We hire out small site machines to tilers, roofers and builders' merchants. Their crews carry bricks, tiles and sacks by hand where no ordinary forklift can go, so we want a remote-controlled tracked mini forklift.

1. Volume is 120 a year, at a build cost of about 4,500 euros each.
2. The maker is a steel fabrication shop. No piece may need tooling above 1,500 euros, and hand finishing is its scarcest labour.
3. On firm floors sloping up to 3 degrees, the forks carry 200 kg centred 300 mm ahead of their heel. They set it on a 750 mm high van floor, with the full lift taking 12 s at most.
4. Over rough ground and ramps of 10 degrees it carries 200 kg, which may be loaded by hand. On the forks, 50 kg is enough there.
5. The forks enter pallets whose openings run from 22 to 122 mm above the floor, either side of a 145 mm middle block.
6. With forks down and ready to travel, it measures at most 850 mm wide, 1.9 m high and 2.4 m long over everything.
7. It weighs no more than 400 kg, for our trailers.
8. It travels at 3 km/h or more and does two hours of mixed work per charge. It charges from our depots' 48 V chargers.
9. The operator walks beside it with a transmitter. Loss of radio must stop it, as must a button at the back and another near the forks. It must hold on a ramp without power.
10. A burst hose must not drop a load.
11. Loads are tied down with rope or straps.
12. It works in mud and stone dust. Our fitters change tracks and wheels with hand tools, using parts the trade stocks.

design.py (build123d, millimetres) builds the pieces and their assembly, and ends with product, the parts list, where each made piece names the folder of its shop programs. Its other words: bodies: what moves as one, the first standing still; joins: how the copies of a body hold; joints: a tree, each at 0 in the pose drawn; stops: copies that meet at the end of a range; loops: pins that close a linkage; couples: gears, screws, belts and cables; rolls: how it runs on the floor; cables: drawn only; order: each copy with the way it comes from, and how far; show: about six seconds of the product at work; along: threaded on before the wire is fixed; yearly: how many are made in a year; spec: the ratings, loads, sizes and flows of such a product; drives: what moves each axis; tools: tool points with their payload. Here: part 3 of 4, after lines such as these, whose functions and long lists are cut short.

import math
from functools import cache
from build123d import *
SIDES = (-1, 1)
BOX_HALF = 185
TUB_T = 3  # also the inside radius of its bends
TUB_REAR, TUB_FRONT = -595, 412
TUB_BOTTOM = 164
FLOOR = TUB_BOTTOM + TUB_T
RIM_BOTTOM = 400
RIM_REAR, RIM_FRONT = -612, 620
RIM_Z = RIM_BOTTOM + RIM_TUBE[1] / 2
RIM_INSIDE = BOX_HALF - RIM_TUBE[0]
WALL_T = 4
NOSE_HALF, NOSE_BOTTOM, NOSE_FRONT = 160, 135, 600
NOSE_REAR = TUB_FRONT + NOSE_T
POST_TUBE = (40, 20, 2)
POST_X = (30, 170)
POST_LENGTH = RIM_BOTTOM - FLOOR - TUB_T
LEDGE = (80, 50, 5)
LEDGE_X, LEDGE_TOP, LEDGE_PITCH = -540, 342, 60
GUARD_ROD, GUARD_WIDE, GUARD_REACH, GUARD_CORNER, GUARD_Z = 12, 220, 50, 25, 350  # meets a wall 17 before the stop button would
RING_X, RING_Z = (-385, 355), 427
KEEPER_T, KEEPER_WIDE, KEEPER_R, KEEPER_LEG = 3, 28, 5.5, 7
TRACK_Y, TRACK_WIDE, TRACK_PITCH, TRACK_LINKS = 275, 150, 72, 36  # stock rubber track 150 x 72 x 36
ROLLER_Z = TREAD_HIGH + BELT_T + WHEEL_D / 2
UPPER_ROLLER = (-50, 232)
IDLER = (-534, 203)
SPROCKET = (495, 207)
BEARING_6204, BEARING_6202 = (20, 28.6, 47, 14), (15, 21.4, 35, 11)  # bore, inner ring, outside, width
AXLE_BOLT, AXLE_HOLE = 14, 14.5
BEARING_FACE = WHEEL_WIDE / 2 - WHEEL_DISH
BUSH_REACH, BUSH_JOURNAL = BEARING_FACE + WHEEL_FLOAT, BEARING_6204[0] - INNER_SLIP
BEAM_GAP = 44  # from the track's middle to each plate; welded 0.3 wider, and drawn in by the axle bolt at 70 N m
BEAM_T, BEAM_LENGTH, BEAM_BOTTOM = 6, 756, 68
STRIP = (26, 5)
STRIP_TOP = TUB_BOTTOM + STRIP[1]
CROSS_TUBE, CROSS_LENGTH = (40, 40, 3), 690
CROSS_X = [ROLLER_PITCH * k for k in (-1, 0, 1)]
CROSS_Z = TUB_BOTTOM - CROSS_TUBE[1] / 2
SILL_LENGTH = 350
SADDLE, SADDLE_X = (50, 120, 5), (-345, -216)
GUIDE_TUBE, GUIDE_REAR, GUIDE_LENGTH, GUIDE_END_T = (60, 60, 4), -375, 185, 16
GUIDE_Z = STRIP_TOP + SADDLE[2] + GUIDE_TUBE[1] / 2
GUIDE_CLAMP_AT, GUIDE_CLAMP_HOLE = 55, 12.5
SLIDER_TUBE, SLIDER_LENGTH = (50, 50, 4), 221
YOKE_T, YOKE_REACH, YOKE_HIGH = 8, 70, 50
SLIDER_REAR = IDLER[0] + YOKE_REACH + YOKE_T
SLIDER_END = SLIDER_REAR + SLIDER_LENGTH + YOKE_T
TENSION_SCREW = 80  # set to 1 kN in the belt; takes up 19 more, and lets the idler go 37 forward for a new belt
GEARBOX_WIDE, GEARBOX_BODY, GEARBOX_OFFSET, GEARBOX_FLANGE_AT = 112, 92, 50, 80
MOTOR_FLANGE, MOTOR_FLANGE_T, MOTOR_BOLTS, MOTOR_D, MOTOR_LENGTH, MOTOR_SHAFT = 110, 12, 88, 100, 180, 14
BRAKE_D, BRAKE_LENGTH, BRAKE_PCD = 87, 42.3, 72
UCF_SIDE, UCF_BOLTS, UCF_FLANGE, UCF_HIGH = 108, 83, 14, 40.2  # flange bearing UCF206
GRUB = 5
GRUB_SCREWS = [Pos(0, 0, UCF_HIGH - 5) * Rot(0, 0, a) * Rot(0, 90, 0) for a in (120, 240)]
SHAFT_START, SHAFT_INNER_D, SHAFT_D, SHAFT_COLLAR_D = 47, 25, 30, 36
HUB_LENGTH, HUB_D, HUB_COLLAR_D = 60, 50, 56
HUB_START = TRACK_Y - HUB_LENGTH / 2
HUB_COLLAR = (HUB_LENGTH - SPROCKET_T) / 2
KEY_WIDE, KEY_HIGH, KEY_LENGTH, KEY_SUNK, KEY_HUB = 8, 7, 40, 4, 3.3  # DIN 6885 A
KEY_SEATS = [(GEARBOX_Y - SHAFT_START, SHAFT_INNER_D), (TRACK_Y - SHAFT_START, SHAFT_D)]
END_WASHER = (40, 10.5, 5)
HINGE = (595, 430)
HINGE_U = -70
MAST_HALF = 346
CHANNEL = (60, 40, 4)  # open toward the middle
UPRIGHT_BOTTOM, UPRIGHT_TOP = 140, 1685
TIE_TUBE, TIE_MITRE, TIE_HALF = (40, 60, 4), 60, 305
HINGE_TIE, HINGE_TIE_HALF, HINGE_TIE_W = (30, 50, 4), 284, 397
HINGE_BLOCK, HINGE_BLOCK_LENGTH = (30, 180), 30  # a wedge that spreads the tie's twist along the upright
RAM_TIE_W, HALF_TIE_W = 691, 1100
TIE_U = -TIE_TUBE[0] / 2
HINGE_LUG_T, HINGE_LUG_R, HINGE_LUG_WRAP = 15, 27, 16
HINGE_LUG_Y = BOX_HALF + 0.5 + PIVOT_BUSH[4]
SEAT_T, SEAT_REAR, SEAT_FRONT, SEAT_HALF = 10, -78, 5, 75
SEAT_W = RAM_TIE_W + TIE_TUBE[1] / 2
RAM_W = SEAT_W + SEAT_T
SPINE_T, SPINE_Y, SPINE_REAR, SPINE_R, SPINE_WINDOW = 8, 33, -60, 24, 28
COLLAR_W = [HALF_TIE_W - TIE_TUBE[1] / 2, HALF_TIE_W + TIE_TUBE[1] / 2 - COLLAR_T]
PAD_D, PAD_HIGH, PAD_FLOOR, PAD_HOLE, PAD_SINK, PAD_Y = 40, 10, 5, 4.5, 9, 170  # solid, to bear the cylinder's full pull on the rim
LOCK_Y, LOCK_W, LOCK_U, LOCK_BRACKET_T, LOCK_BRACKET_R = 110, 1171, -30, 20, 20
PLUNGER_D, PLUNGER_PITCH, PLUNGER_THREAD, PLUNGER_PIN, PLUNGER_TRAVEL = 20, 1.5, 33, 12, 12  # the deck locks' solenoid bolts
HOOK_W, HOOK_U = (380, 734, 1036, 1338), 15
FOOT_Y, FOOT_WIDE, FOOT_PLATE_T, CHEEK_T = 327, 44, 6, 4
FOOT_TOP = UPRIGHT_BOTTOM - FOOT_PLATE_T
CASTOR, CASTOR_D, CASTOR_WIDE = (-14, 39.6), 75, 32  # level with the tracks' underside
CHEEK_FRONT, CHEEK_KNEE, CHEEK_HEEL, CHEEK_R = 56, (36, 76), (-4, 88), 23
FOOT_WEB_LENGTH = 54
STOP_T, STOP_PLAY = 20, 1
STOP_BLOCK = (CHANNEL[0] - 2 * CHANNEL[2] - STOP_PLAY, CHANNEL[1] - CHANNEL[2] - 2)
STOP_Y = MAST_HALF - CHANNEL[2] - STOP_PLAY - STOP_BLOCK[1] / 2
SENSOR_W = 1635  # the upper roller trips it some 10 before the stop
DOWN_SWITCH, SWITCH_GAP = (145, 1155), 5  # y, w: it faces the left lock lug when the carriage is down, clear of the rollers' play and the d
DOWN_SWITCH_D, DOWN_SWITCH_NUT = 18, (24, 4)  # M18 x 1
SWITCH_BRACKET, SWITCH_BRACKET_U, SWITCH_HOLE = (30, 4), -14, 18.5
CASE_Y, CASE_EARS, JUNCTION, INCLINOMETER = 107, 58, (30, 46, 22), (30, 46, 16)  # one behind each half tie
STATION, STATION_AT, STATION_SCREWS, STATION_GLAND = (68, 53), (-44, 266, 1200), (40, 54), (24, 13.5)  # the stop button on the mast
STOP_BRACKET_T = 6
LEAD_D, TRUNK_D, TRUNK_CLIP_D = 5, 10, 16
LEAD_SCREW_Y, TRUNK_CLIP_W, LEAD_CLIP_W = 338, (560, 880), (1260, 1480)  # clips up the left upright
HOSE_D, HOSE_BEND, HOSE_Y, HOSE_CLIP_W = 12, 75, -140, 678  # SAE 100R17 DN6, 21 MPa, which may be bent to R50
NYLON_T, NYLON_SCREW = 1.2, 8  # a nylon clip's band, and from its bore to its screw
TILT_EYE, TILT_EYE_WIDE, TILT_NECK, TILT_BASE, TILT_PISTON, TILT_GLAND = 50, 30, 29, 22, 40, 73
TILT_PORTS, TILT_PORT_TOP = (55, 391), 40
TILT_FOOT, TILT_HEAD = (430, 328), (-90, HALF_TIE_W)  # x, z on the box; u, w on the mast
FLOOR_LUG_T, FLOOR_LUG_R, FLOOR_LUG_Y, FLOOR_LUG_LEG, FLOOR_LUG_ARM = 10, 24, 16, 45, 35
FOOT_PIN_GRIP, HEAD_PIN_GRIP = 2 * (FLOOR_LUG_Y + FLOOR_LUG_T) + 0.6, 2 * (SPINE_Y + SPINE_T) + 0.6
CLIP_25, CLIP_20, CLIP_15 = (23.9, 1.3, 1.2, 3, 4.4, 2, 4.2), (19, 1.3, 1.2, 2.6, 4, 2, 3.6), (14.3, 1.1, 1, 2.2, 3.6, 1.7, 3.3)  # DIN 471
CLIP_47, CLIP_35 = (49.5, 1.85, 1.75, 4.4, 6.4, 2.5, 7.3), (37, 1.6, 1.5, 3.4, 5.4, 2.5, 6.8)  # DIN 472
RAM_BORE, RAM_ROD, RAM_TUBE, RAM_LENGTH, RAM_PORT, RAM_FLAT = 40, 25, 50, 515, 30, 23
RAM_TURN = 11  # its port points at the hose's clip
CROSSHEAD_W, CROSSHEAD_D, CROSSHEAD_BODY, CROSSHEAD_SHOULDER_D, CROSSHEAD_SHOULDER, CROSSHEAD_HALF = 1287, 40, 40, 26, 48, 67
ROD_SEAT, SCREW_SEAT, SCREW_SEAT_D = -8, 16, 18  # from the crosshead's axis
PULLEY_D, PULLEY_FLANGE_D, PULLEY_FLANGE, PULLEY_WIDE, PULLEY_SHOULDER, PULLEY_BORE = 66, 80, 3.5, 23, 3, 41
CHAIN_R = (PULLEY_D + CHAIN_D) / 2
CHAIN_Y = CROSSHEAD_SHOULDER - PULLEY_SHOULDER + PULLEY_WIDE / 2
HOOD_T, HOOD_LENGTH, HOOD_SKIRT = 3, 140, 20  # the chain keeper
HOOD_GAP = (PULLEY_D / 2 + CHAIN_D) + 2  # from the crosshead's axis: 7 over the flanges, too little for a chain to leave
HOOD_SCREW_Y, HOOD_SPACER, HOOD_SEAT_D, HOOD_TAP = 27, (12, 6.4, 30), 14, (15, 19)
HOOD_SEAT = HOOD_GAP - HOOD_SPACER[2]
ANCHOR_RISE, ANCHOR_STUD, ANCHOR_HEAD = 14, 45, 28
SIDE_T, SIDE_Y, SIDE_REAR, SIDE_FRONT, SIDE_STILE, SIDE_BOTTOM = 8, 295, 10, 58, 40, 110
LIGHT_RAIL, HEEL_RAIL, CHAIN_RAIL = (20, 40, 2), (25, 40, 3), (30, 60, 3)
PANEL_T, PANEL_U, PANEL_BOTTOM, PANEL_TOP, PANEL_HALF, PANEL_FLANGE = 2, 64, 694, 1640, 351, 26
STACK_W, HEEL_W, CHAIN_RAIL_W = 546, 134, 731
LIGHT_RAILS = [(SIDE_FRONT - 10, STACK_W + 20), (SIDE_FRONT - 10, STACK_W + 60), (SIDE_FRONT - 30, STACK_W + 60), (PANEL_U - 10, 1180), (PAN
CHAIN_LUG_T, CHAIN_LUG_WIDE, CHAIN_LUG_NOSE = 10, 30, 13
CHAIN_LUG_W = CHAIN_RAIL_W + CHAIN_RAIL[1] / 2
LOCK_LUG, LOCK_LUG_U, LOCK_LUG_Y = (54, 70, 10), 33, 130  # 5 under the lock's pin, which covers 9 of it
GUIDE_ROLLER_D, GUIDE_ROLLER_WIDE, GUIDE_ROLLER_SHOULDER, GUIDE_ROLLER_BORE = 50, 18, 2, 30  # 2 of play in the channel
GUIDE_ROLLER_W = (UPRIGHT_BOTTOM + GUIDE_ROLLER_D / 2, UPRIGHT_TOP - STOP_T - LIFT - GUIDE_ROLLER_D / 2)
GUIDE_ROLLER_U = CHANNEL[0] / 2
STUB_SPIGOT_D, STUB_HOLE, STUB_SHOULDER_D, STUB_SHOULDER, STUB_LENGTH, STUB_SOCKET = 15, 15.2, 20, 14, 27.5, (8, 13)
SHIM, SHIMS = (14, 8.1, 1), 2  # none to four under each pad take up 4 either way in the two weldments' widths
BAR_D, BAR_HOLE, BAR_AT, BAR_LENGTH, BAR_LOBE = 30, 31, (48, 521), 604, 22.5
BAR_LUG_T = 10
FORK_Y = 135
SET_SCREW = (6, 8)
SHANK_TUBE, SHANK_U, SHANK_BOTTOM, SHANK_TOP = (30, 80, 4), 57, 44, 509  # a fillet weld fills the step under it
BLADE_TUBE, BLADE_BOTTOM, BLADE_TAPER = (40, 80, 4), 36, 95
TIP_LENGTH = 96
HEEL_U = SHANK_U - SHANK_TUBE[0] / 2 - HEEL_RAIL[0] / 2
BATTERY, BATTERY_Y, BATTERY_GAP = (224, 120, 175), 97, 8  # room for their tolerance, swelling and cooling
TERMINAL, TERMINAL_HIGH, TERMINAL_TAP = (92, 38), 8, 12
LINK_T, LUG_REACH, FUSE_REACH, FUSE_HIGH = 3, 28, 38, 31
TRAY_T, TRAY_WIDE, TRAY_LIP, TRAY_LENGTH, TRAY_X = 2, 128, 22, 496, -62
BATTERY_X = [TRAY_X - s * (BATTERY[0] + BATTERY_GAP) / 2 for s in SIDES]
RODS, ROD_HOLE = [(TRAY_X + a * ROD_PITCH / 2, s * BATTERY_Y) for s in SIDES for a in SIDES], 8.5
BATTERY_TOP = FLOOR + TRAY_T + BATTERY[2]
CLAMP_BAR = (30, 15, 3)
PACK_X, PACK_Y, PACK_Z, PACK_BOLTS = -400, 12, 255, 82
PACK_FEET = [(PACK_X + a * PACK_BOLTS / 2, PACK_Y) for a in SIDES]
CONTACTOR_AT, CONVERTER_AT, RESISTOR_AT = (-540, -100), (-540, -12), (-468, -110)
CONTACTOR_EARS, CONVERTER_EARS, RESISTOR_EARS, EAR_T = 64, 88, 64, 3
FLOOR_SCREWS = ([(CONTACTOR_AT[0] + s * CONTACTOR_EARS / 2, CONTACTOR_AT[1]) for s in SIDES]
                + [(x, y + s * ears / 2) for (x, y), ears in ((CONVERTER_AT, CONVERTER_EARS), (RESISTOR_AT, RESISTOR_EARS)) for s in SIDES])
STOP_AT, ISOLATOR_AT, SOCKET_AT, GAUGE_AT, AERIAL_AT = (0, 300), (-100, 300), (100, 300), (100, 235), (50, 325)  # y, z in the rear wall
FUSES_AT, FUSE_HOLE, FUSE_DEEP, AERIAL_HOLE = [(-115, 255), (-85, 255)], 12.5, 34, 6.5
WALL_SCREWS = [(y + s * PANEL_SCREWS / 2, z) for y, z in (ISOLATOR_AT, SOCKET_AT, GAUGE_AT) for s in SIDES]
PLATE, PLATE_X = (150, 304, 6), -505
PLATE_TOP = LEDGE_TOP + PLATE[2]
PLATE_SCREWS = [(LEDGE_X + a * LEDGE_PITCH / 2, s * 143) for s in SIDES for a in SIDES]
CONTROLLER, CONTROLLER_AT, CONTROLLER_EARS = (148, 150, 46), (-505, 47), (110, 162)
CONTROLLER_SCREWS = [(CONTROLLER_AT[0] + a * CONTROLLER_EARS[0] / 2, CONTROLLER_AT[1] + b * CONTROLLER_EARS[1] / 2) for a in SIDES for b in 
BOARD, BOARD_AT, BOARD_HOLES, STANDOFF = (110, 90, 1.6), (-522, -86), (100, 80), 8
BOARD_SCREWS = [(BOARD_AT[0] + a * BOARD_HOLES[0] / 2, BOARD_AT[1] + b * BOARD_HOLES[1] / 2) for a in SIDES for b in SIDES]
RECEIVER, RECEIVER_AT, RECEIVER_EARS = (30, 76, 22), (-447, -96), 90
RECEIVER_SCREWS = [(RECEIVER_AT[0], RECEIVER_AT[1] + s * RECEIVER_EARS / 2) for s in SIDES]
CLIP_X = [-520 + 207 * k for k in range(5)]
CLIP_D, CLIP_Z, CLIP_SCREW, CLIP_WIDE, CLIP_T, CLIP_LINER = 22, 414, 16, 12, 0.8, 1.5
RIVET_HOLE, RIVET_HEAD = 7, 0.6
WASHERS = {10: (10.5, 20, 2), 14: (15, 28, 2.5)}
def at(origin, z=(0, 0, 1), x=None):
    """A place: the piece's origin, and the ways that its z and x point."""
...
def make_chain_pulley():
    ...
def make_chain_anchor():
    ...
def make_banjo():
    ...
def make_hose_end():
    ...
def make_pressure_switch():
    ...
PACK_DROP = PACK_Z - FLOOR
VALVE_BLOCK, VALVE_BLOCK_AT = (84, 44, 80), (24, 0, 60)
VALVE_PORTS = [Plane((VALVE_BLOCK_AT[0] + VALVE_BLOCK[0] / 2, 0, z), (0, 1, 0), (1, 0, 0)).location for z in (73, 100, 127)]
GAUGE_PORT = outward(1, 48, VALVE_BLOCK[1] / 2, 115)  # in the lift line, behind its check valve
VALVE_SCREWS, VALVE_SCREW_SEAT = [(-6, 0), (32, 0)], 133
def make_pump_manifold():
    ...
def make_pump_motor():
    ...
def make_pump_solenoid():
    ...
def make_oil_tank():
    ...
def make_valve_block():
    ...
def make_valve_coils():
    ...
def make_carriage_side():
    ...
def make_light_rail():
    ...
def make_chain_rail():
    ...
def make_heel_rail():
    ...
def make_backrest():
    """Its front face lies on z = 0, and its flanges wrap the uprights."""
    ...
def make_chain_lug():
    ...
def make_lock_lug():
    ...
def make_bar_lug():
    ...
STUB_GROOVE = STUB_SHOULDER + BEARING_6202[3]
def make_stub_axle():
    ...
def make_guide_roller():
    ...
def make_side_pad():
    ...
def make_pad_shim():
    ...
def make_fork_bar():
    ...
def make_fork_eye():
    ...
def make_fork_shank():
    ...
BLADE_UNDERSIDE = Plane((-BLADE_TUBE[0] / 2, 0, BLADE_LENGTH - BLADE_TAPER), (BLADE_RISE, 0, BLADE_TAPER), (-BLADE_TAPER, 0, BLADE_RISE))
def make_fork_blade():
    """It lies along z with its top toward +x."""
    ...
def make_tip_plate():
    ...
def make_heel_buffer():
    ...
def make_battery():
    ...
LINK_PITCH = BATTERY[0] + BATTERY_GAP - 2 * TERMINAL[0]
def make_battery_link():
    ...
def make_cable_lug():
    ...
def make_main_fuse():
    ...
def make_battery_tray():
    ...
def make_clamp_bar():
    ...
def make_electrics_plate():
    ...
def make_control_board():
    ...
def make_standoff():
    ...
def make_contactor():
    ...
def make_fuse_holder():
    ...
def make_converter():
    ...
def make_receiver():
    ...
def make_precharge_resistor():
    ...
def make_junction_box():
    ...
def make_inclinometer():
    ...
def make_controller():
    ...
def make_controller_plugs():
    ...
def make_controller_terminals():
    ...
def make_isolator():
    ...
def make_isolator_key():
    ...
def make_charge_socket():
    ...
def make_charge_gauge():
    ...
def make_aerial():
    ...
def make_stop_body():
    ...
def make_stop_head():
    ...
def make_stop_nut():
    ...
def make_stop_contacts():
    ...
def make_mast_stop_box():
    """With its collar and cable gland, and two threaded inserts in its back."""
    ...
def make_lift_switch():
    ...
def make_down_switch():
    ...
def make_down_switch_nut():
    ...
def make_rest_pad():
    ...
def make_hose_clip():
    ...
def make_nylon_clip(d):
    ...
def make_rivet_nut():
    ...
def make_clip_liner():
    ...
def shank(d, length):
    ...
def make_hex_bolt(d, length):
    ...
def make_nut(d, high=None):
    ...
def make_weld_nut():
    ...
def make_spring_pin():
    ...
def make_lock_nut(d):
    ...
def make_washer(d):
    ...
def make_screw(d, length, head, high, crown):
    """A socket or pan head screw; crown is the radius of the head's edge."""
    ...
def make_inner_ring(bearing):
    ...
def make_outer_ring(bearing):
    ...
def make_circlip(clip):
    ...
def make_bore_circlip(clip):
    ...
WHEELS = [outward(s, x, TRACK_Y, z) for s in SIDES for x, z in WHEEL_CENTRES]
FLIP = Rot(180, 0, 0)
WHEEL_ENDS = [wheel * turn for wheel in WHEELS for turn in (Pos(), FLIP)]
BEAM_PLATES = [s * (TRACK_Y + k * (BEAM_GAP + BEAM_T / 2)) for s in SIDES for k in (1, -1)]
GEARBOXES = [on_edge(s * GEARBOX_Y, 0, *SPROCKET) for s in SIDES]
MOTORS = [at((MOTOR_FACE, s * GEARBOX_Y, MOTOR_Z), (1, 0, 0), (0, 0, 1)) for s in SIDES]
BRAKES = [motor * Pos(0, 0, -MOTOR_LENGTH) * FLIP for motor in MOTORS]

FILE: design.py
SHAFTS = [outward(s, SPROCKET[0], SHAFT_START, SPROCKET[1]) for s in SIDES]
UCFS = [outward(s, SPROCKET[0], NOSE_HALF, SPROCKET[1]) for s in SIDES]
HUBS = [outward(s, SPROCKET[0], HUB_START, SPROCKET[1]) for s in SIDES]
SQUARE = [(a, b) for a in (-0.5, 0.5) for b in (-0.5, 0.5)]
RINGS = [at((x, s * (BOX_HALF + KEEPER_LEG), RING_Z), (0, s, 0), (-s, 0, 0)) for s in SIDES for x in RING_X]
CASTORS = [MAST * outward(s, CASTOR[0], FOOT_Y, CASTOR[1]) for s in SIDES]
FOOT_SLOPE = Vector(CHEEK_FRONT - CHEEK_KNEE[0], 0, FOOT_TOP - CHEEK_KNEE[1]).normalized()
RAM = MAST * Pos(TIE_U, 0, RAM_W) * Rot(0, 0, -RAM_TURN)
RAM_FITTING = RAM * outward(-1, 0, RAM_FLAT, RAM_PORT)
BANJOS = [TILT * port for port in HOLDING_PORTS]
CROSSHEAD = MAST * at((TIE_U, 0, CROSSHEAD_W), (0, 1, 0), (0, 0, 1))
JOURNALS = [MAST * outward(s, TIE_U, CROSSHEAD_SHOULDER, CROSSHEAD_W) for s in SIDES]
HOOD_SEATS = [MAST * Pos(TIE_U, s * HOOD_SCREW_Y, CROSSHEAD_W + HOOD_SEAT) for s in SIDES]
ANCHORS = [MAST * Pos(TIE_U + k * CHAIN_R, s * CHAIN_Y, w) for k, w in ((-1, RAM_W), (1, CHAIN_LUG_W + CHAIN_LUG_T)) for s in SIDES]
STUBS = [MAST * outward(s, GUIDE_ROLLER_U, SIDE_Y + SIDE_T, w) for s in SIDES for w in GUIDE_ROLLER_W]
BLADES = [MAST * at((SHANK_U + SHANK_TUBE[0] / 2, s * FORK_Y, BLADE_BOTTOM + BLADE_TUBE[0] / 2), (1, 0, 0), (0, 0, 1)) for s in SIDES]
PADS = [MAST * at((-TIE_TUBE[0], s * PAD_Y, HALF_TIE_W), (-1, 0, 0)) for s in SIDES]
PACK = Pos(PACK_X, PACK_Y, PACK_Z)
CLIPS = [at((x, RIM_INSIDE - RIVET_HEAD, CLIP_Z), (0, -1, 0), (0, 0, 1)) for x in CLIP_X]
LEAD_Y, TRUNK_Y = (LEAD_SCREW_Y - NYLON_SCREW - d / 2 for d in (LEAD_D, TRUNK_CLIP_D))
LEAD_CLIPS = [MAST * at((0, LEAD_Y, w), (-1, 0, 0)) for w in LEAD_CLIP_W]
TRUNK_CLIPS = [MAST * at((0, TRUNK_Y, w), (-1, 0, 0)) for w in TRUNK_CLIP_W]
TIE_CLIP = MAST * at((-TIE_TUBE[0], HOSE_Y, HOSE_CLIP_W), (-1, 0, 0))
LOCKS = [MAST * at((LOCK_U, s * LOCK_Y, LOCK_W), (-1, 0, 0)) for s in SIDES]
POSTS = {(row, s, end): Pos(BATTERY_X[row] + end * TERMINAL[0], s * (BATTERY_Y + TERMINAL[1]), BATTERY_TOP + TERMINAL_HIGH) for s in SIDES for row in (0, 1) for end in SIDES}
LUGS = [POSTS[1, -1, -1], POSTS[1, 1, -1], POSTS[0, -1, 1] * Rot(0, 0, 180)]
SENSOR = MAST * at((CHANNEL[2] - 0.5, STOP_Y, SENSOR_W), (-1, 0, 0))
DOWN_SWITCH_U = LOCK_LUG_U - LOCK_LUG[0] / 2 - SWITCH_GAP
CASES = [MAST * at((-TIE_TUBE[0], s * CASE_Y, HALF_TIE_W), (-1, 0, 0), (0, 0, 1)) for s in SIDES]
MAST_STOP = MAST * outward(1, *STATION_AT)


def in_wall(y, z):
    return at((TUB_REAR, y, z), (-1, 0, 0), (0, -1, 0))


def rail(u, w):
    return MAST * at((u, -SIDE_Y, w), (0, 1, 0))


def each(piece, places):
    return [place * piece for place in places]


def shifted(places, z):
    return [place * Pos(0, 0, z) for place in places]


if __name__ == "__main__":
    pan_m3, pan_m4, pan_m5 = make_screw(3, 6, 5.6, 2.4, 1.2), make_screw(4, 8, 8, 3.1, 1.6), {length: make_screw(5, length, 9.5, 3.7, 1.9) for length in (10, 12, 16)}
    set_screw = make_screw(*SET_SCREW, 0, 0, 0)
    outer_face = BEAM_GAP + BEAM_T
    assembly = Compound(children=[
        Pos(0, 0, TUB_BOTTOM) * make_tub(),  # Tub-1
        across(TUB_REAR, 0, FLOOR) * make_rear_wall(),  # Rear wall-1
        across(TUB_FRONT, 0, NOSE_BOTTOM) * make_bulkhead(),  # Bulkhead-1
        Pos(NOSE_REAR, 0, NOSE_BOTTOM) * make_nose(),  # Nose-1
        across(NOSE_FRONT, 0, NOSE_BOTTOM) * make_front_wall(),  # Front wall-1
        Pos(TUB_REAR, 0, GUARD_Z) * Rot(0, 0, 90) * make_rear_guard(),  # Rear guard-1
        across(RIM_START, -RIM_Y, RIM_Z) * make_right_rim(),  # Right rim-1
        across(RIM_START, RIM_Y, RIM_Z) * make_left_rim(),  # Left rim-1
        at((RIM_START, -RIM_Y, RIM_Z), (0, 1, 0)) * make_rear_rim(),  # Rear rim-1
        at((HINGE[0], -RIM_INSIDE, RIM_Z), (0, 1, 0)) * make_front_rim(),  # Front rim-1
        *each(make_rim_cap(), [across(RIM_FRONT, s * RIM_Y, RIM_Z) for s in SIDES]),  # Rim cap
        *each(make_post(), [Pos(x, s * (BOX_HALF - TUB_T - POST_TUBE[1] / 2), RIM_BOTTOM - POST_LENGTH) for s in SIDES for x in POST_X]),  # Post
        *each(make_ledge(), [Pos(LEDGE_X, s * LEDGE_Y, LEDGE_TOP - LEDGE[2]) * Rot(0, 0, 90 - 90 * s) for s in SIDES]),  # Ledge
        *each(make_floor_lug(), [on_edge(s * (FLOOR_LUG_Y + FLOOR_LUG_T / 2), FLOOR_LUG_T, *TILT_FOOT) for s in SIDES]),  # Floor lug
        *each(make_lashing_ring(), RINGS),  # Lashing ring
        *each(make_ring_keeper(), RINGS),  # Ring keeper
        *each(make_cross_tube(), [at((x, -CROSS_LENGTH / 2, CROSS_Z), (0, 1, 0)) for x in CROSS_X]),  # Cross tube
        at((TUB_FRONT - CROSS_TUBE[0] / 2, -SILL_LENGTH / 2, CROSS_Z), (0, 1, 0)) * make_sill(),  # Sill-1
        *each(make_beam_web(), [on_edge(y, BEAM_T, 0, ROLLER_Z) for y in BEAM_PLATES]),  # Beam web
        *each(make_beam_strip(), [across(-BEAM_LENGTH / 2, s * (TRACK_Y + k * (BEAM_GAP + STRIP[0] / 2)), STRIP_TOP - STRIP[1] / 2) for s in SIDES for k in (1, -1)]),  # Beam strip
        *each(make_roller_bracket(), [on_edge(y, BEAM_T, *UPPER_ROLLER) for y in BEAM_PLATES]),  # Roller bracket
        *each(make_saddle(), [Pos(x, s * TRACK_Y, STRIP_TOP) for s in SIDES for x in SADDLE_X]),  # Saddle

        *each(make_idler_guide(), [across(GUIDE_REAR, s * TRACK_Y, GUIDE_Z) for s in SIDES]),  # Idler guide
        *each(make_guide_end(), [across(GUIDE_REAR + GUIDE_LENGTH, s * TRACK_Y, GUIDE_Z) for s in SIDES]),  # Guide end
        *each(make_slider(), [across(SLIDER_REAR, s * TRACK_Y, IDLER[1]) for s in SIDES]),  # Slider
        *each(make_slider_end(), [across(SLIDER_END - YOKE_T, s * TRACK_Y, IDLER[1]) for s in SIDES]),  # Slider end
        *each(make_yoke_back(), [across(SLIDER_REAR - YOKE_T, s * TRACK_Y, IDLER[1]) for s in SIDES]),  # Yoke back
        *each(make_yoke_arm(), [on_edge(y, BEAM_T, *IDLER) for y in BEAM_PLATES]),  # Yoke arm
        *each(make_hex_bolt(16, TENSION_SCREW), [across(SLIDER_END + TENSION_SCREW, s * TRACK_Y, GUIDE_Z) for s in SIDES]),  # Tension screw
        *each(make_nut(16, 8), [across(GUIDE_REAR + GUIDE_LENGTH + GUIDE_END_T, s * TRACK_Y, GUIDE_Z) for s in SIDES]),  # Tension nut
        *each(make_weld_nut(), [Pos(GUIDE_REAR + GUIDE_CLAMP_AT, s * TRACK_Y, GUIDE_Z + GUIDE_TUBE[1] / 2) for s in SIDES]),  # Weld nut
        *each(make_hex_bolt(10, 16), [Pos(GUIDE_REAR + GUIDE_CLAMP_AT, s * TRACK_Y, IDLER[1] + SLIDER_TUBE[1] / 2 + 16) for s in SIDES]),  # Yoke clamp screw
        *each(make_track_wheel(), WHEELS),  # Track wheel
        *each(make_outer_ring(BEARING_6204), shifted(WHEEL_ENDS, BEARING_FACE - BEARING_6204[3])),  # Wheel bearing outer
        *each(make_inner_ring(BEARING_6204), shifted(WHEEL_ENDS, BEARING_FACE - BEARING_6204[3])),  # Wheel bearing inner
        *each(make_axle_bush(), shifted(WHEEL_ENDS, BUSH_REACH)),  # Axle bush
        *each(make_washer(AXLE_BOLT), shifted(WHEELS, outer_face)),  # Axle washer
        *each(make_hex_bolt(AXLE_BOLT, 120), shifted(WHEELS, outer_face + WASHERS[AXLE_BOLT][2])),  # Axle bolt
        *each(make_lock_nut(AXLE_BOLT), shifted(WHEEL_ENDS[1::2], outer_face)),  # Axle nut
        *each(make_track(), [on_edge(s * TRACK_Y, 0) for s in SIDES]),  # Track
        *each(make_gearbox_case(), GEARBOXES),  # Gearbox case
        *each(make_gearbox_output(), GEARBOXES),  # Gearbox output
        *each(make_gearbox_input(), GEARBOXES),  # Gearbox input
        *each(make_motor_stator(), MOTORS),  # Motor stator
        *each(make_motor_rotor(), MOTORS),  # Motor rotor
        *each(make_screw(8, 25, 13, 8, 0.8), [m * Pos(a * MOTOR_BOLTS, b * MOTOR_BOLTS, -MOTOR_FLANGE_T) * FLIP for m in MOTORS for a, b in SQUARE]),  # Motor screw
        *each(make_brake_body(), BRAKES),  # Brake body
        *each(make_brake_disc(), BRAKES),  # Brake disc
        *each(make_screw(4, 50, 7, 4, 0.4), [b * Rot(0, 0, 120 * k) * Pos(BRAKE_PCD / 2, 0, BRAKE_LENGTH) for b in BRAKES for k in range(3)]),  # Brake screw
        *each(make_drive_shaft(), SHAFTS),  # Drive shaft
        *each(make_key(), [shaft * at((d / 2 - KEY_SUNK, 0, z), (1, 0, 0), (0, 0, 1)) for shaft in SHAFTS for z, d in KEY_SEATS]),  # Key
        *each(make_flange_bearing(), UCFS),  # Flange bearing
        *each(make_flange_bearing_insert(), UCFS),  # Flange bearing insert
        *each(make_screw(6, GRUB, 0, 0, 0), shifted([u * grub for u in UCFS for grub in GRUB_SCREWS], SHAFT_SIZES[1] / 2 + GRUB)),  # Bearing grub screw
        *each(make_washer(10), [u * Pos(a * UCF_BOLTS, b * UCF_BOLTS, UCF_FLANGE) for u in UCFS for a, b in SQUARE]),  # Gearbox washer
        *each(make_hex_bolt(10, 40), [u * Pos(a * UCF_BOLTS, b * UCF_BOLTS, UCF_FLANGE + WASHERS[10][2]) for u in UCFS for a, b in SQUARE]),  # Gearbox bolt
        *each(make_sprocket_hub(), HUBS),  # Sprocket hub
        *each(make_sprocket(), shifted(HUBS, HUB_COLLAR)),  # Sprocket
        *each(make_end_washer(), shifted(HUBS, HUB_LENGTH)),  # End washer
        *each(make_screw(10, 25, 16, 10, 1), shifted(HUBS, HUB_LENGTH + END_WASHER[2])),  # Sprocket screw
        at((HINGE[0], 0, HINGE[1]), (0, 1, 0)) * make_pivot_shaft(),  # Pivot shaft-1
        across(RIM_FRONT, 0, HINGE[1]) * make_spring_pin(),  # Spring pin-1
        TILT * make_tilt_barrel(),  # Tilt barrel-1
        TILT * Pos(TILT_OUT, 0, 0) * make_tilt_rod(),  # Tilt rod-1
        TILT * make_holding_valve(),  # Holding valve-1
        TILT * Pos(TILT_PORTS[1], 0, TILT_PORT_TOP) * make_banjo(),  # Rod banjo-1
        *each(make_banjo(), BANJOS),  # Banjo
        outward(1, TILT_FOOT[0], 0, TILT_FOOT[1]) * make_foot_pin(),  # Foot pin-1
        MAST * outward(1, TILT_HEAD[0], 0, TILT_HEAD[1]) * make_head_pin(),  # Head pin-1
        *each(make_pin_spacer(), [MAST * outward(s, TILT_HEAD[0], TILT_EYE_WIDE / 2 + 0.25, TILT_HEAD[1]) for s in SIDES]),  # Pin spacer
        *each(make_circlip(CLIP_25), [outward(s, TILT_FOOT[0], FOOT_PIN_GRIP / 2 + 0.05, TILT_FOOT[1]) for s in SIDES]),  # Pin circlip
        *each(make_circlip(CLIP_25), [MAST * outward(s, TILT_HEAD[0], HEAD_PIN_GRIP / 2 + 0.05, TILT_HEAD[1]) for s in SIDES]),  # Pin circlip
        MAST * Pos(CHANNEL[0] / 2, -MAST_HALF, UPRIGHT_BOTTOM) * make_right_upright(),  # Right upright-1
        MAST * Pos(CHANNEL[0] / 2, MAST_HALF, UPRIGHT_BOTTOM) * Rot(0, 0, 180) * make_left_upright(),  # Left upright-1
        MAST * at((-HINGE_TIE[0] / 2, -HINGE_TIE_HALF, HINGE_TIE_W), (0, 1, 0)) * make_hinge_tie(),  # Hinge tie-1
        *each(make_hinge_block(), [MAST * outward(s, -HINGE_BLOCK[0] / 2, HINGE_TIE_HALF, HINGE_TIE_W) for s in SIDES]),  # Hinge block
        MAST * at((TIE_U, -TIE_HALF, RAM_TIE_W), (0, 1, 0)) * make_ram_tie(),  # Ram tie-1
        *each(make_half_tie(), [MAST * outward(s, TIE_U, HALF_TIE_Y, HALF_TIE_W) for s in SIDES]),  # Half tie
        *each(make_hinge_lug(), [MAST * on_edge(s * (HINGE_LUG_Y + HINGE_LUG_T / 2), HINGE_LUG_T, HINGE_U, HINGE[1]) for s in SIDES]),  # Hinge lug
        *each(make_pivot_bush(), [MAST * outward(s, HINGE_U, HINGE_LUG_Y, HINGE[1]) * FLIP for s in SIDES]),  # Pivot bush
        MAST * Pos(TIE_U, 0, SEAT_W) * make_ram_seat(),  # Ram seat-1
        *each(make_spine(), [MAST * on_edge(s * (SPINE_Y + SPINE_T / 2), SPINE_T, *TILT_HEAD) for s in SIDES]),  # Spine
        *each(make_ram_collar(), [MAST * Pos(TIE_U, 0, w) for w in COLLAR_W]),  # Ram collar
        *each(make_lock_bracket(), [MAST * across(LOCK_U, s * LOCK_Y, LOCK_W) for s in SIDES]),  # Lock bracket
        *each(make_lock_body(), LOCKS),  # Lock body
        *each(make_lock_pin(), LOCKS),  # Lock pin
        MAST * across(SWITCH_BRACKET_U, *DOWN_SWITCH) * make_switch_bracket(),  # Switch bracket-1
        MAST * at(STATION_AT, (0, -1, 0)) * make_stop_bracket(),  # Stop bracket-1
        *each(make_foot_plate(), [MAST * Pos(CHANNEL[0] / 2, s * FOOT_Y, FOOT_TOP) for s in SIDES]),  # Foot plate
        *each(make_foot_cheek(), [MAST * on_edge(s * (FOOT_Y + k * (FOOT_WIDE - CHEEK_T) / 2), CHEEK_T, *CASTOR) for s in SIDES for k in (1, -1)]),  # Foot cheek
        *each(make_foot_web(), [MAST * at(Vector(CHEEK_KNEE[0], s * FOOT_Y, CHEEK_KNEE[1]) + FOOT_SLOPE * (FOOT_WEB_LENGTH / 2 + 4), tuple(FOOT_SLOPE.cross(Vector(0, 1, 0))), tuple(FOOT_SLOPE)) for s in SIDES]),  # Foot web
        *each(make_rope_hook(), [MAST * at((HOOK_U, s * MAST_HALF, w), (0, 0, s)) for s in SIDES for w in HOOK_W]),  # Rope hook
        *each(make_support_wheel(), CASTORS),  # Support tyre
        *each(make_support_wheel_hub(), CASTORS),  # Support wheel
        *each(make_support_wheel_sleeve(), CASTORS),  # Support sleeve
        *each(make_hex_bolt(12, 60), shifted(CASTORS, FOOT_WIDE / 2)),  # Support bolt
        *each(make_lock_nut(12), shifted([c * FLIP for c in CASTORS], FOOT_WIDE / 2)),  # Support nut
        *each(make_stop_block(), [MAST * Pos(CHANNEL[2] + STOP_BLOCK[0] / 2, s * STOP_Y, UPRIGHT_TOP - STOP_T) for s in SIDES]),  # Stop block
        *each(make_hex_bolt(10, CHANNEL[0]), [MAST * at((0, s * STOP_Y, UPRIGHT_TOP - STOP_T / 2), (-1, 0, 0)) for s in SIDES]),  # Stop screw
        *each(make_rest_pad(), PADS),  # Rest pad
        *each(make_screw(4, 10, 8, 3.1, 1.6), shifted(PADS, PAD_FLOOR)),  # Pad screw
        SENSOR * make_lift_switch(),  # Lift switch-1
        SENSOR * Pos(0, 0, CHANNEL[2] - 0.5) * make_nut(12, 6),  # Switch nut-1
        MAST * at((DOWN_SWITCH_U, *DOWN_SWITCH), (-1, 0, 0)) * make_down_switch(),  # Down switch-1
        *each(make_down_switch_nut(), [MAST * across(SWITCH_BRACKET_U + u, *DOWN_SWITCH) for u in (-DOWN_SWITCH_NUT[1], SWITCH_BRACKET[1])]),  # Down switch nut
        CASES[0] * make_inclinometer(),  # Inclinometer-1
        CASES[1] * make_junction_box(),  # Junction box-1
        *each(pan_m4, [case * Pos(0, s * CASE_EARS / 2, EAR_T) for case in CASES for s in SIDES]),  # Case screw
        MAST_STOP * make_mast_stop_box(),  # Mast stop box-1
        MAST_STOP * Pos(0, 0, STATION[1]) * make_stop_head(),  # Mast stop head-1
        *each(pan_m5[12], [MAST_STOP * FLIP * Pos(x, y, STOP_BRACKET_T) for x, y in STATION_HOLES]),  # Mast stop screw
        *each(make_nylon_clip(LEAD_D), LEAD_CLIPS),  # Lead clip
        *each(make_nylon_clip(TRUNK_CLIP_D), TRUNK_CLIPS),  # Trunk clip
        TIE_CLIP * make_nylon_clip(HOSE_D),  # Tie clip-1
        *each(pan_m4, [clip * Pos(d / 2 + NYLON_SCREW, 0, 2 * NYLON_T + 0.2) for d, clips in ((LEAD_D, LEAD_CLIPS), (TRUNK_CLIP_D, TRUNK_CLIPS), (HOSE_D, [TIE_CLIP])) for clip in clips]),  # Mast clip screw
        RAM * make_ram_barrel(),  # Ram barrel-1
        RAM * make_ram_rod(),  # Ram rod-1
        RAM * FLIP * Pos(0, 0, SEAT_T + TIE_TUBE[2]) * make_screw(12, 30, 18, 12, 1.2),  # Ram screw-1
        RAM_FITTING * make_hose_end(),  # Burst valve-1
        CROSSHEAD * make_crosshead(),  # Crosshead-1
        MAST * Pos(TIE_U, 0, CROSSHEAD_W + SCREW_SEAT) * make_screw(10, 40, 16, 10, 1),  # Crosshead screw-1
        MAST * at((TIE_U, 0, CROSSHEAD_W + HOOD_GAP + HOOD_T), (0, 0, -1), (0, 1, 0)) * make_chain_keeper(),  # Chain keeper-1
        *each(make_keeper_spacer(), HOOD_SEATS),  # Keeper spacer
        *each(make_screw(6, 45, 10, 6, 0.6), shifted(HOOD_SEATS, HOOD_SPACER[2] + HOOD_T)),  # Keeper screw
        *each(make_chain_pulley(), shifted(JOURNALS, -PULLEY_SHOULDER)),  # Chain pulley
        *each(make_outer_ring(BEARING_6204), JOURNALS),  # Pulley bearing outer
        *each(make_inner_ring(BEARING_6204), JOURNALS),  # Pulley bearing inner
        *each(make_bore_circlip(CLIP_47), shifted(JOURNALS, BEARING_6204[3] + 0.05)),  # Pulley circlip
        *each(make_circlip(CLIP_20), shifted(JOURNALS, BEARING_6204[3] + 0.05)),  # Crosshead circlip
        *each(make_chain_anchor(), shifted(ANCHORS, ANCHOR_RISE)),  # Chain anchor
        *each(make_nut(12, 6), ANCHORS),  # Anchor jam nut
        *each(make_lock_nut(12), shifted([a * FLIP for a in ANCHORS], SEAT_T)),  # Anchor nut
        *each(make_carriage_side(), [MAST * on_edge(s * (SIDE_Y + SIDE_T / 2), SIDE_T) for s in SIDES]),  # Carriage side
        *each(make_light_rail(), [rail(u, w) for u, w in LIGHT_RAILS]),  # Light rail
        rail(PANEL_U - CHAIN_RAIL[0] / 2, CHAIN_RAIL_W) * make_chain_rail(),  # Chain rail-1
        rail(HEEL_U, HEEL_W) * make_heel_rail(),  # Heel rail-1
        MAST * at((PANEL_U + PANEL_T, 0, PANEL_BOTTOM), (-1, 0, 0), (0, 0, 1)) * make_backrest(),  # Backrest-1
        *each(make_chain_lug(), [MAST * Pos(TIE_U + CHAIN_R, s * CHAIN_Y, CHAIN_LUG_W) for s in SIDES]),  # Chain lug
        *each(make_lock_lug(), [MAST * Pos(LOCK_LUG_U, s * LOCK_LUG_Y, LIGHT_RAILS[3][1] - LIGHT_RAIL[1] / 2 - LOCK_LUG[2]) for s in SIDES]),  # Lock lug
        MAST * on_edge(0, BAR_LUG_T, *BAR_AT) * make_bar_lug(),  # Bar lug-1
        *each(make_stub_axle(), STUBS),  # Stub axle
        *each(make_guide_roller(), shifted(STUBS, STUB_SHOULDER - GUIDE_ROLLER_SHOULDER)),  # Guide roller
        *each(make_outer_ring(BEARING_6202), shifted(STUBS, STUB_SHOULDER)),  # Roller bearing outer
        *each(make_inner_ring(BEARING_6202), shifted(STUBS, STUB_SHOULDER)),  # Roller bearing inner
        *each(make_bore_circlip(CLIP_35), shifted(STUBS, STUB_GROOVE + 0.05)),  # Roller circlip
        *each(make_circlip(CLIP_15), shifted(STUBS, STUB_GROOVE + 0.05)),  # Stub circlip
        *each(make_pad_shim(), [stub * Pos(0, 0, STUB_LENGTH + k * SHIM[2]) for stub in STUBS for k in range(SHIMS)]),  # Pad shim
        *each(make_side_pad(), shifted(STUBS, STUB_LENGTH + SHIMS * SHIM[2])),  # Side pad
        MAST * outward(1, BAR_AT[0], 0, BAR_AT[1]) * make_fork_bar(),  # Fork bar-1
        MAST * at((BAR_AT[0] - BAR_D / 2 - SET_SCREW[1], 0, BAR_AT[1]), (-1, 0, 0)) * set_screw,  # Bar set screw-1
        *each(make_fork_eye(), [MAST * outward(s, BAR_AT[0], FORK_Y, BAR_AT[1]) for s in SIDES]),  # Fork eye
        *each(make_fork_shank(), [MAST * Pos(SHANK_U, s * FORK_Y, SHANK_BOTTOM) for s in SIDES]),  # Fork shank
        *each(make_fork_blade(), BLADES),  # Fork blade
        *each(make_tip_plate(), [blade * BLADE_UNDERSIDE.location * Pos(TIP_LENGTH / 2 + 4, 0, 0) for blade in BLADES]),  # Tip plate
        *each(set_screw, [MAST * across(BAR_AT[0] + BAR_D / 2 + SET_SCREW[1], s * FORK_Y, BAR_AT[1]) for s in SIDES]),  # Fork set screw
        *each(make_heel_buffer(), [MAST * Pos(HEEL_U, s * FORK_Y, HEEL_W - HEEL_RAIL[1] / 2) for s in SIDES]),  # Heel buffer
        *each(make_screw(8, 16, 13, 8, 0.8), [MAST * Pos(HEEL_U, s * FORK_Y, HEEL_W - HEEL_RAIL[1] / 2 + HEEL_RAIL[2]) for s in SIDES]),  # Buffer screw
        PACK * make_pump_manifold(),  # Pump manifold-1
        PACK * make_pump_motor(),  # Pump motor-1
        PACK * make_pump_solenoid(),  # Pump solenoid-1
        PACK * make_oil_tank(),  # Oil tank-1
        PACK * make_valve_block(),  # Valve block-1
        PACK * make_valve_coils(),  # Valve coils-1
        *each(make_screw(6, 90, 10, 6, 0.6), [PACK * Pos(x, y, VALVE_SCREW_SEAT) for x, y in VALVE_SCREWS]),  # Valve screw
        *each(make_hose_end(), [*[PACK * port for port in VALVE_PORTS], TILT * HOLDING_OUTLET]),  # Hose end
        PACK * GAUGE_PORT * make_pressure_switch(),  # Pressure switch-1
        *each(make_hex_bolt(10, 20), [Pos(x, y, TUB_BOTTOM) * FLIP for x, y in PACK_FEET]),  # Pack bolt
        *each(make_battery_tray(), [Pos(TRAY_X, s * BATTERY_Y, FLOOR) for s in SIDES]),  # Battery tray
        *each(make_battery(), [Pos(x, s * BATTERY_Y, FLOOR + TRAY_T) * Rot(0, 0, 90 - 90 * s) for s in SIDES for x in BATTERY_X]),  # Battery
        *each(make_battery_link(), [POSTS[1, s, 1] * Pos(LINK_PITCH / 2, 0, 0) for s in SIDES]),  # Battery link
        *each(make_cable_lug(), LUGS),  # Cable lug
        POSTS[0, 1, 1] * make_main_fuse(),  # Main fuse-1
        *each(make_screw(6, 12, 20, 11, 2), shifted(POSTS.values(), LINK_T)),  # Pole screw
        *each(make_clamp_bar(), [across(TRAY_X, s * BATTERY_Y, BATTERY_TOP) for s in SIDES]),  # Clamp bar
        *each(shank(8, 210), [Pos(x, y, BATTERY_TOP + 16) for x, y in RODS]),  # Clamp rod
        *each(make_lock_nut(8), [Pos(x, y, TUB_BOTTOM) * FLIP for x, y in RODS] + [Pos(x, y, BATTERY_TOP + CLAMP_BAR[2]) for x, y in RODS]),  # Clamp nut
        Pos(*CONTACTOR_AT, FLOOR) * Rot(0, 0, 90) * make_contactor(),  # Contactor-1
        Pos(*CONVERTER_AT, FLOOR) * make_converter(),  # Converter-1
        Pos(*RESISTOR_AT, FLOOR) * make_precharge_resistor(),  # Precharge resistor-1
        *each(pan_m5[16], [Pos(x, y, TUB_BOTTOM) * FLIP for x, y in FLOOR_SCREWS]),  # Floor screw
        *each(make_lock_nut(5), [Pos(x, y, FLOOR + EAR_T) for x, y in FLOOR_SCREWS]),  # Floor nut
        in_wall(*ISOLATOR_AT) * make_isolator(),  # Isolator-1
        in_wall(*ISOLATOR_AT) * make_isolator_key(),  # Isolator key-1
        in_wall(*SOCKET_AT) * make_charge_socket(),  # Charge socket-1
        in_wall(*GAUGE_AT) * make_charge_gauge(),  # Charge gauge-1
        *each(pan_m4, shifted([in_wall(y, z) for y, z in WALL_SCREWS], EAR_T)),  # Wall screw
        in_wall(*AERIAL_AT) * make_aerial(),  # Aerial-1
        in_wall(*AERIAL_AT) * FLIP * Pos(0, 0, WALL_T) * make_nut(6, 3),  # Aerial nut-1
        in_wall(*FUSES_AT[0]) * make_fuse_holder(),  # Control fuse-1
        in_wall(*FUSES_AT[1]) * make_fuse_holder(),  # Charge fuse-1
        *each(make_nut(12, 6), [in_wall(y, z) * FLIP * Pos(0, 0, WALL_T) for y, z in FUSES_AT]),  # Fuse nut
        in_wall(*STOP_AT) * make_stop_body(),  # Stop button body-1
        in_wall(*STOP_AT) * make_stop_head(),  # Stop button head-1
        in_wall(*STOP_AT) * Pos(0, 0, 2 - WALL_T) * make_stop_nut(),  # Stop button nut-1
        in_wall(*STOP_AT) * make_stop_contacts(),  # Stop button contacts-1
        Pos(PLATE_X, 0, LEDGE_TOP) * make_electrics_plate(),  # Electrics plate-1
        *each(pan_m5[12], [Pos(x, y, PLATE_TOP) for x, y in PLATE_SCREWS]),  # Plate screw
        Pos(*CONTROLLER_AT, PLATE_TOP) * make_controller(),  # Motor controller-1
        Pos(CONTROLLER_AT[0] - 58, CONTROLLER_AT[1], PLATE_TOP + CONTROLLER[2]) * make_controller_plugs(),  # Controller plugs-1
        Pos(CONTROLLER_AT[0] + 62, CONTROLLER_AT[1], PLATE_TOP + CONTROLLER[2]) * make_controller_terminals(),  # Controller terminals-1
        *each(pan_m5[10], [Pos(x, y, PLATE_TOP + EAR_T) for x, y in CONTROLLER_SCREWS]),  # Controller screw
        Pos(*RECEIVER_AT, PLATE_TOP) * make_receiver(),  # Receiver-1
        *each(pan_m4, [Pos(x, y, PLATE_TOP + EAR_T) for x, y in RECEIVER_SCREWS]),  # Receiver screw
        *each(make_standoff(), [Pos(x, y, PLATE_TOP) for x, y in BOARD_SCREWS]),  # Standoff
        Pos(*BOARD_AT, PLATE_TOP + STANDOFF) * make_control_board(),  # Control board-1
        *each(pan_m3, [Pos(x, y, PLATE_TOP + STANDOFF + BOARD[2]) for x, y in BOARD_SCREWS]),  # Board screw
        *each(make_hose_clip(), CLIPS),  # Hose clip
        *each(make_clip_liner(), CLIPS),  # Clip liner

        *each(make_rivet_nut(), [clip * Pos(CLIP_SCREW, 0, -RIVET_HEAD) for clip in CLIPS]),  # Rivet nut
        *each(pan_m5[16], [clip * Pos(CLIP_SCREW, 0, 2 * CLIP_T + 0.2) for clip in CLIPS]),  # Clip screw
    ])


# ================================================================ product
BLUE, BLACK, ZINC = "#0a7fc4 paint", "#1c1c1e paint", "zinc steel"
S235, S355, C45, FREE_CUTTING = "mild steel S235", "structural steel S355", "steel C45", "free-cutting steel 11SMnPb30"
X, Y, Z, BACK, RIGHT, DOWN = [1, 0, 0], [0, 1, 0], [0, 0, 1], [-1, 0, 0], [0, -1, 0], [0, 0, -1]
U, W, AFT, FOOTWARD = way(MAST, 1, 0, 0), way(MAST, 0, 0, 1), way(MAST, -1, 0, 0), way(MAST, 0, 0, -1)
HANDS = (("right", 1, -1), ("left", 2, 1))  # name, number of its copies, side


def made(material, finish, *names):
    return {name: {"folder": name.lower().replace(" ", "_"), "material": material, "finish": finish} for name in names}


def bought(name, material, finish, grams, *threads):
    return {"bought": name, "material": material, "finish": finish, "grams": grams, **({"threads": list(threads)} if threads else {})}


def thread(male, d, pitch, start, end):
    return {"male": male, "d": d, "pitch": pitch, "from": list(start), "to": list(end)}


def copies(name, *numbers):
    return [f"{name}-{n}" for n in numbers]


def some(name, count, block=1):
    """The block-th run of count copies."""
    return copies(name, *range(count * (block - 1) + 1, count * block + 1))


GEARBOX = "hypoid gearbox size 50, 25:1, 130 N m, hollow shaft 25, lip seals"
MOTOR = "brushless motor 48 V 1000 W 3000 rpm, 110 frame, Hall sensors"
BRAKE = "spring-applied brake 4 N m, 24 V, bore 14, 87 x 42.3, flange"
UCF = "square flange bearing F206 with sealed insert UC206, tapped for two M6 grub screws"
TILT_CYLINDER = "hydraulic cylinder 50/30 x 300, eye ends for 25 mm pins, 180 bar"
LIFT_CYLINDER = "hydraulic cylinder 40/25 x 425, single-acting, flat base, 180 bar"
POWER_PACK = "hydraulic power pack 48 V 0.8 kW, 1 cm3/rev, 3 l tank, relief 12.5 MPa, start solenoid 24 V"
VALVE_BANK = ("hydraulic valve bank, four coils 24 V 20 W: tilt with throttles and a 4 MPa relief on its forward line; "
              "lift with a check, a 4.5 MPa relief, and a lowering valve with a pressure-compensated flow control of 3 l/min")
PLUNGER = "solenoid bolt M20x1.5, pin 12, travel 12, sprung out, coil 24 V 15 W continuous, with a bolt-out switch and a release knob"
SEALED_6204, SEALED_6202 = "sealed ball bearing 6204-2RS C3, 20 x 47 x 14", "sealed ball bearing 6202-2RS C3, 15 x 35 x 11"
SUPPORT_WHEEL = "polyurethane wheel 75 x 32, bore 12, ball-bearing, steel centre, 300 kg"
STOP_BUTTON = "emergency stop button 22 mm, 40 mm head, twist release, 2 NC"
STOP_STATION = "emergency stop station 68 x 68, 40 mm head, 2 NC, IP65, with an M20 gland and M5 inserts"
P_CLIP = "P-clip 22 mm, band 12 wide, rubber-lined steel, M5"
ISOLATOR = "battery isolator switch 48 V 200 A, removable key"
MOTOR_CONTROLLER = "two-channel brushless motor controller 48 V, 2 x 50 A, servo-pulse inputs, low-voltage cut-off"

pieces = {
    **made(S235, BLUE, "Tub", "Rear wall", "Bulkhead", "Nose", "Front wall", "Rim cap", "Post", "Ledge", "Lashing ring", "Ring keeper", "Beam web", "Beam strip", "Roller bracket",
           "Saddle", "Idler guide", "Guide end", "Lock bracket", "Foot plate", "Foot web", "Rope hook", "Stop block", "Backrest", "Tip plate", "Rear guard", "Switch bracket", "Stop bracket"),
    **made(S355, BLUE, "Right rim", "Left rim", "Rear rim", "Front rim", "Floor lug", "Cross tube", "Sill", "Right upright", "Left upright", "Hinge tie",
           "Hinge block", "Ram tie", "Half tie", "Hinge lug", "Ram seat", "Spine", "Ram collar", "Foot cheek", "Carriage side", "Light rail", "Chain rail", "Heel rail", "Chain lug", "Lock lug", "Bar lug",
           "Stub axle", "Fork eye", "Fork shank", "Fork blade"),
    **made(S235, BLACK, "Slider", "Slider end", "Yoke back", "Yoke arm", "Battery tray", "Clamp bar"),
    **made(S355, BLACK, "Sprocket", "Sprocket hub"),
    **made("ductile iron", BLACK, "Track wheel"),
    **made(C45, ZINC, "Drive shaft", "Pivot shaft", "Foot pin", "Head pin", "Crosshead", "Chain pulley", "Guide roller", "Fork bar"),
    **made(FREE_CUTTING, ZINC, "Axle bush", "Pin spacer"),
    **made(S235, ZINC, "End washer", "Chain keeper"),
    **made("aluminium 5052-H32", "aluminium", "Electrics plate"),
    **made("acetal (POM)", "white plastic", "Side pad", "Rest pad"),
    **made("FR4", "green", "Control board"),
    **{name: {"bought": size} for size, names in {
        "ISO4017 M16x80": ["Tension screw"], "ISO4035 M16": ["Tension nut"], "ISO4017 M10x16": ["Yoke clamp screw"],
        "ISO4762 M6x45": ["Keeper screw"], "ISO7045 M4x10": ["Pad screw"],
        "ISO7089 M14": ["Axle washer"], "ISO4017 M14x120": ["Axle bolt"], "ISO7040 M14": ["Axle nut"], "ISO4762 M8x25": ["Motor screw"], "ISO4762 M4x50": ["Brake screw"], "ISO4762 M6x90": ["Valve screw"],
        "ISO7089 M10": ["Gearbox washer"], "ISO4017 M10x40": ["Gearbox bolt"], "ISO4762 M10x25": ["Sprocket screw"], "ISO7040 M8": ["Clamp nut"],
        "ISO4017 M12x60": ["Support bolt"], "ISO7040 M12": ["Support nut", "Anchor nut"], "ISO4017 M10x60": ["Stop screw"], "ISO4035 M12x1": ["Switch nut", "Fuse nut"], "ISO4035 M12": ["Anchor jam nut"],
        "ISO4762 M12x30": ["Ram screw"], "ISO4762 M10x40": ["Crosshead screw"], "ISO4026 M6x8": ["Bar set screw", "Fork set screw"], "ISO4026 M6x5": ["Bearing grub screw"], "ISO4035 M6": ["Aerial nut"],
        "ISO4762 M8x16": ["Buffer screw"], "ISO4017 M10x20": ["Pack bolt"], "ROD M8x210": ["Clamp rod"], "ISO7045 M5x16": ["Floor screw", "Clip screw"], "ISO7040 M5": ["Floor nut"],
        "ISO7045 M5x12": ["Plate screw", "Mast stop screw"], "ISO7045 M5x10": ["Controller screw"], "ISO7045 M4x8": ["Case screw", "Wall screw", "Receiver screw", "Mast clip screw"], "ISO7045 M3x6": ["Board screw"]}.items() for name in names},
    **{f"{place} bearing {part}": bought(name, "bearing steel 100Cr6", "bright steel", grams)
       for place, name, weights in (("Wheel", SEALED_6204, (75, 32)), ("Pulley", SEALED_6204, (75, 32)), ("Roller", SEALED_6202, (31, 14))) for part, grams in zip(("outer", "inner"), weights)},
    "Track": bought(f"rubber track belt {TRACK_WIDE} x {TRACK_PITCH} x {TRACK_LINKS}, steel cores and cords", "rubber", "#3a3a3c rubber", 12000),
    "Gearbox case": bought(GEARBOX, "aluminium", "grey paint", 3300,
                           *[thread(False, 10, 1.5, (a * UCF_BOLTS, b * UCF_BOLTS, s * GEARBOX_WIDE / 2), (a * UCF_BOLTS, b * UCF_BOLTS, s * (GEARBOX_WIDE / 2 - 24))) for a, b in SQUARE for s in SIDES],
                           *[thread(False, 8, 1.25, *[point(GEARBOX_INPUT.location, a * MOTOR_BOLTS, b * MOTOR_BOLTS, z) for z in (0, MOTOR_FLANGE_T + 4)]) for a, b in SQUARE]),
    "Gearbox output": bought(GEARBOX, "steel", "bright steel", 1200),
    "Gearbox input": bought(GEARBOX, "steel", "bright steel", 450),
    "Motor stator": bought(MOTOR, "aluminium", "black paint", 4600, *[thread(False, 4, 0.7, *[point(Rot(0, 0, 120 * k), BRAKE_PCD / 2, 0, z - MOTOR_LENGTH) for z in (0, 12)]) for k in range(3)]),
    "Motor rotor": bought(MOTOR, "steel", "bright steel", 1900),
    "Brake body": bought(BRAKE, "steel", ZINC, 1083),
    "Brake disc": bought(BRAKE, "steel", "black linings", 80),
    "Key": bought("parallel key DIN6885 A 8 x 7 x 40, steel C45", C45, "bright steel", 17),
    "Flange bearing": bought(UCF, "cast iron", BLUE, 960),
    "Flange bearing insert": bought(UCF, "bearing steel 100Cr6", "bright steel", 140, *[thread(False, 6, 1, point(grub, z=SHAFT_D / 2), point(grub, z=19.85)) for grub in GRUB_SCREWS]),
    "Tilt barrel": bought(TILT_CYLINDER, "steel", "#111113 paint", 4504, *[thread(False, 16.7, 1.337, (x, 0, TILT_PORT_TOP), (x, 0, TILT_PORT_TOP - 12)) for x in TILT_PORTS]),
    "Tilt rod": bought(TILT_CYLINDER, "steel, hard chromed", "chrome", 3261),
    "Holding valve": bought("dual counterbalance valve, 15 MPa, pilot ratio 8, bolted on a G 3/8 cylinder port", "steel", "blackened steel", 450,
                            thread(True, 16.7, 1.337, *[(TILT_PORTS[0], 0, TILT_PORT_TOP - z) for z in (0, 11)]), thread(False, 13.16, 1.337, point(HOLDING_OUTLET), point(HOLDING_OUTLET, z=-12)),
                            *[thread(False, 16.7, 1.337, point(port), point(port, z=-12)) for port in HOLDING_PORTS]),
    "Rod banjo": bought("banjo hose fitting G 3/8 with a hose-burst valve in its bolt, for DN6 hose", "steel", ZINC, 150, thread(True, 16.7, 1.337, (0, 0, 0), (0, 0, -11))),
    "Banjo": bought("banjo hose fitting G 3/8 with its bolt, for DN6 hose", "steel", ZINC, 140, thread(True, 16.7, 1.337, (0, 0, 0), (0, 0, -11))),
    "Pin circlip": bought("shaft circlip DIN 471 25 x 1.2, groove 23.9 x 1.3", "spring steel", "blackened steel", 1.8),
    "Crosshead circlip": bought("shaft circlip DIN 471 20 x 1.2, groove 19 x 1.3", "spring steel", "blackened steel", 1.3),
    "Stub circlip": bought("shaft circlip DIN 471 15 x 1, groove 14.3 x 1.1", "spring steel", "blackened steel", 0.7),
    "Pulley circlip": bought("bore circlip DIN 472 47 x 1.75, groove 49.5 x 1.85", "spring steel", "blackened steel", 6.6),
    "Roller circlip": bought("bore circlip DIN 472 35 x 1.5, groove 37 x 1.6", "spring steel", "blackened steel", 3.3),
    "Weld nut": bought("hexagon weld nut DIN 929 M10, unplated", S235, BLUE, 10, thread(False, 10, 1.5, (0, 0, -1.1), (0, 0, 8))),
    "Spring pin": bought("slotted spring pin ISO 8752 8 x 50, heavy duty, 42.76 kN", "spring steel", "oiled spring steel", 11.2),
    "Pivot bush": bought("flanged sintered bush 25 x 32 x 20, flange 39 x 3.5", "sintered bronze", "bronze", 50),
    "Support tyre": bought(SUPPORT_WHEEL, "polyurethane", "#9a9288 plastic", 65),
    "Support wheel": bought(SUPPORT_WHEEL, "steel", ZINC, 380),
    "Support sleeve": bought(SUPPORT_WHEEL, "steel", ZINC, 50),
    "Pad shim": bought("shim ring 8 x 14 x 1, steel, DIN 988", "steel", "bright steel", 0.8),
    "Keeper spacer": bought("aluminium round spacer M6 x 30, plain, outside 12", "aluminium", "aluminium", 6.6),
    "Lock body": bought(PLUNGER, "steel", ZINC, 340, thread(True, PLUNGER_D, PLUNGER_PITCH, (0, 0, -1), (0, 0, -PLUNGER_THREAD))),
    "Lock pin": bought(PLUNGER, "steel, hardened", "blackened steel", 115),
    "Lift switch": bought("inductive proximity switch M12 x 1, flush, PNP, 24 V, 4 mm", "brass", "nickel", 30, thread(True, 12, 1, (0, 0, 0), (0, 0, 40))),
    "Down switch": bought("inductive proximity switch M18 x 1, quasi-flush, PNP, 24 V, range 12 mm", "brass", "nickel", 55, thread(True, DOWN_SWITCH_D, 1, (0, 0, 0), (0, 0, 40))),
    "Down switch nut": bought("sensor nut M18 x 1, 24 across flats, 4 thick", "brass", "nickel", 8, thread(False, DOWN_SWITCH_D, 1, (0, 0, 0), (0, 0, DOWN_SWITCH_NUT[1]))),
    "Inclinometer": bought("inclination sensor, one axis, 360 degrees, 24 V, output 0.5 to 4.5 V, IP67", "PA6", "black plastic", 45),
    "Junction box": bought("sensor distribution box, five ports and a trunk cable, IP67", "PA6", "grey plastic", 60),
    "Pressure switch": bought("pressure switch G 1/4, 1 to 5 MPa, set at 1.65 MPa, 24 V", "steel", ZINC, 90, thread(True, 13.16, 1.337, (0, 0, 0), (0, 0, -10))),
    "Mast stop box": bought(STOP_STATION, "ABS", "yellow plastic", 135, *[thread(False, 5, 0.8, (x, -y, 0), (x, -y, 10)) for x, y in STATION_HOLES]),
    "Mast stop head": bought(STOP_STATION, "PA6", "red plastic", 14),
    "Ram barrel": bought(LIFT_CYLINDER, "steel", "#111113 paint", 3340, thread(False, 12, 1.75, (0, 0, 0), (0, 0, 22)), thread(False, 13.16, 1.337, (0, -RAM_FLAT, RAM_PORT), (0, 12 - RAM_FLAT, RAM_PORT))),
    "Ram rod": bought(LIFT_CYLINDER, "steel, hard chromed", "chrome", 2100, thread(False, 10, 1.5, (0, 0, RAM_TOP), (0, 0, RAM_TOP - 22))),
    "Burst valve": bought("hose-burst valve G 1/4 in a hose fitting for DN6", "steel", ZINC, 70, thread(True, 13.16, 1.337, (0, 0, 0), (0, 0, -10))),
    "Hose end": bought("hose fitting G 1/4 for DN6 hose", "steel", ZINC, 60, thread(True, 13.16, 1.337, (0, 0, 0), (0, 0, -10))),
    "Chain anchor": bought("anchor bolt M12 for leaf chain LH0822", "steel", "blackened steel", 80, thread(True, 12, 1.75, (0, 0, 0), (0, 0, -ANCHOR_STUD))),
    "Heel buffer": bought("rubber block buffer 60 x 25 x 55, tapped M8", "rubber", "black rubber", 130, thread(False, 8, 1.25, (0, 0, 0), (0, 0, -18))),
    "Pump manifold": bought(POWER_PACK, "aluminium", "aluminium", 2600, *[thread(False, 10, 1.5, (a * PACK_BOLTS / 2, 0, -PACK_DROP), (a * PACK_BOLTS / 2, 0, 20 - PACK_DROP)) for a in SIDES],
                            *[thread(False, 6, 1, (x, y, VALVE_BLOCK_AT[2]), (x, y, VALVE_BLOCK_AT[2] - 20)) for x, y in VALVE_SCREWS]),
    "Pump motor": bought(POWER_PACK, "steel", "black paint", 3600),
    "Pump solenoid": bought(POWER_PACK, "steel", "yellow paint", 350),
    "Oil tank": bought(POWER_PACK, "HDPE", "black plastic", 2700),
    "Valve block": bought(VALVE_BANK, "aluminium", "#c0281e paint", 1100, *[thread(False, 13.16, 1.337, point(port), point(port, z=-12)) for port in (*VALVE_PORTS, GAUGE_PORT)]),
    "Valve coils": bought(VALVE_BANK, "PA6", "black plastic", 800),
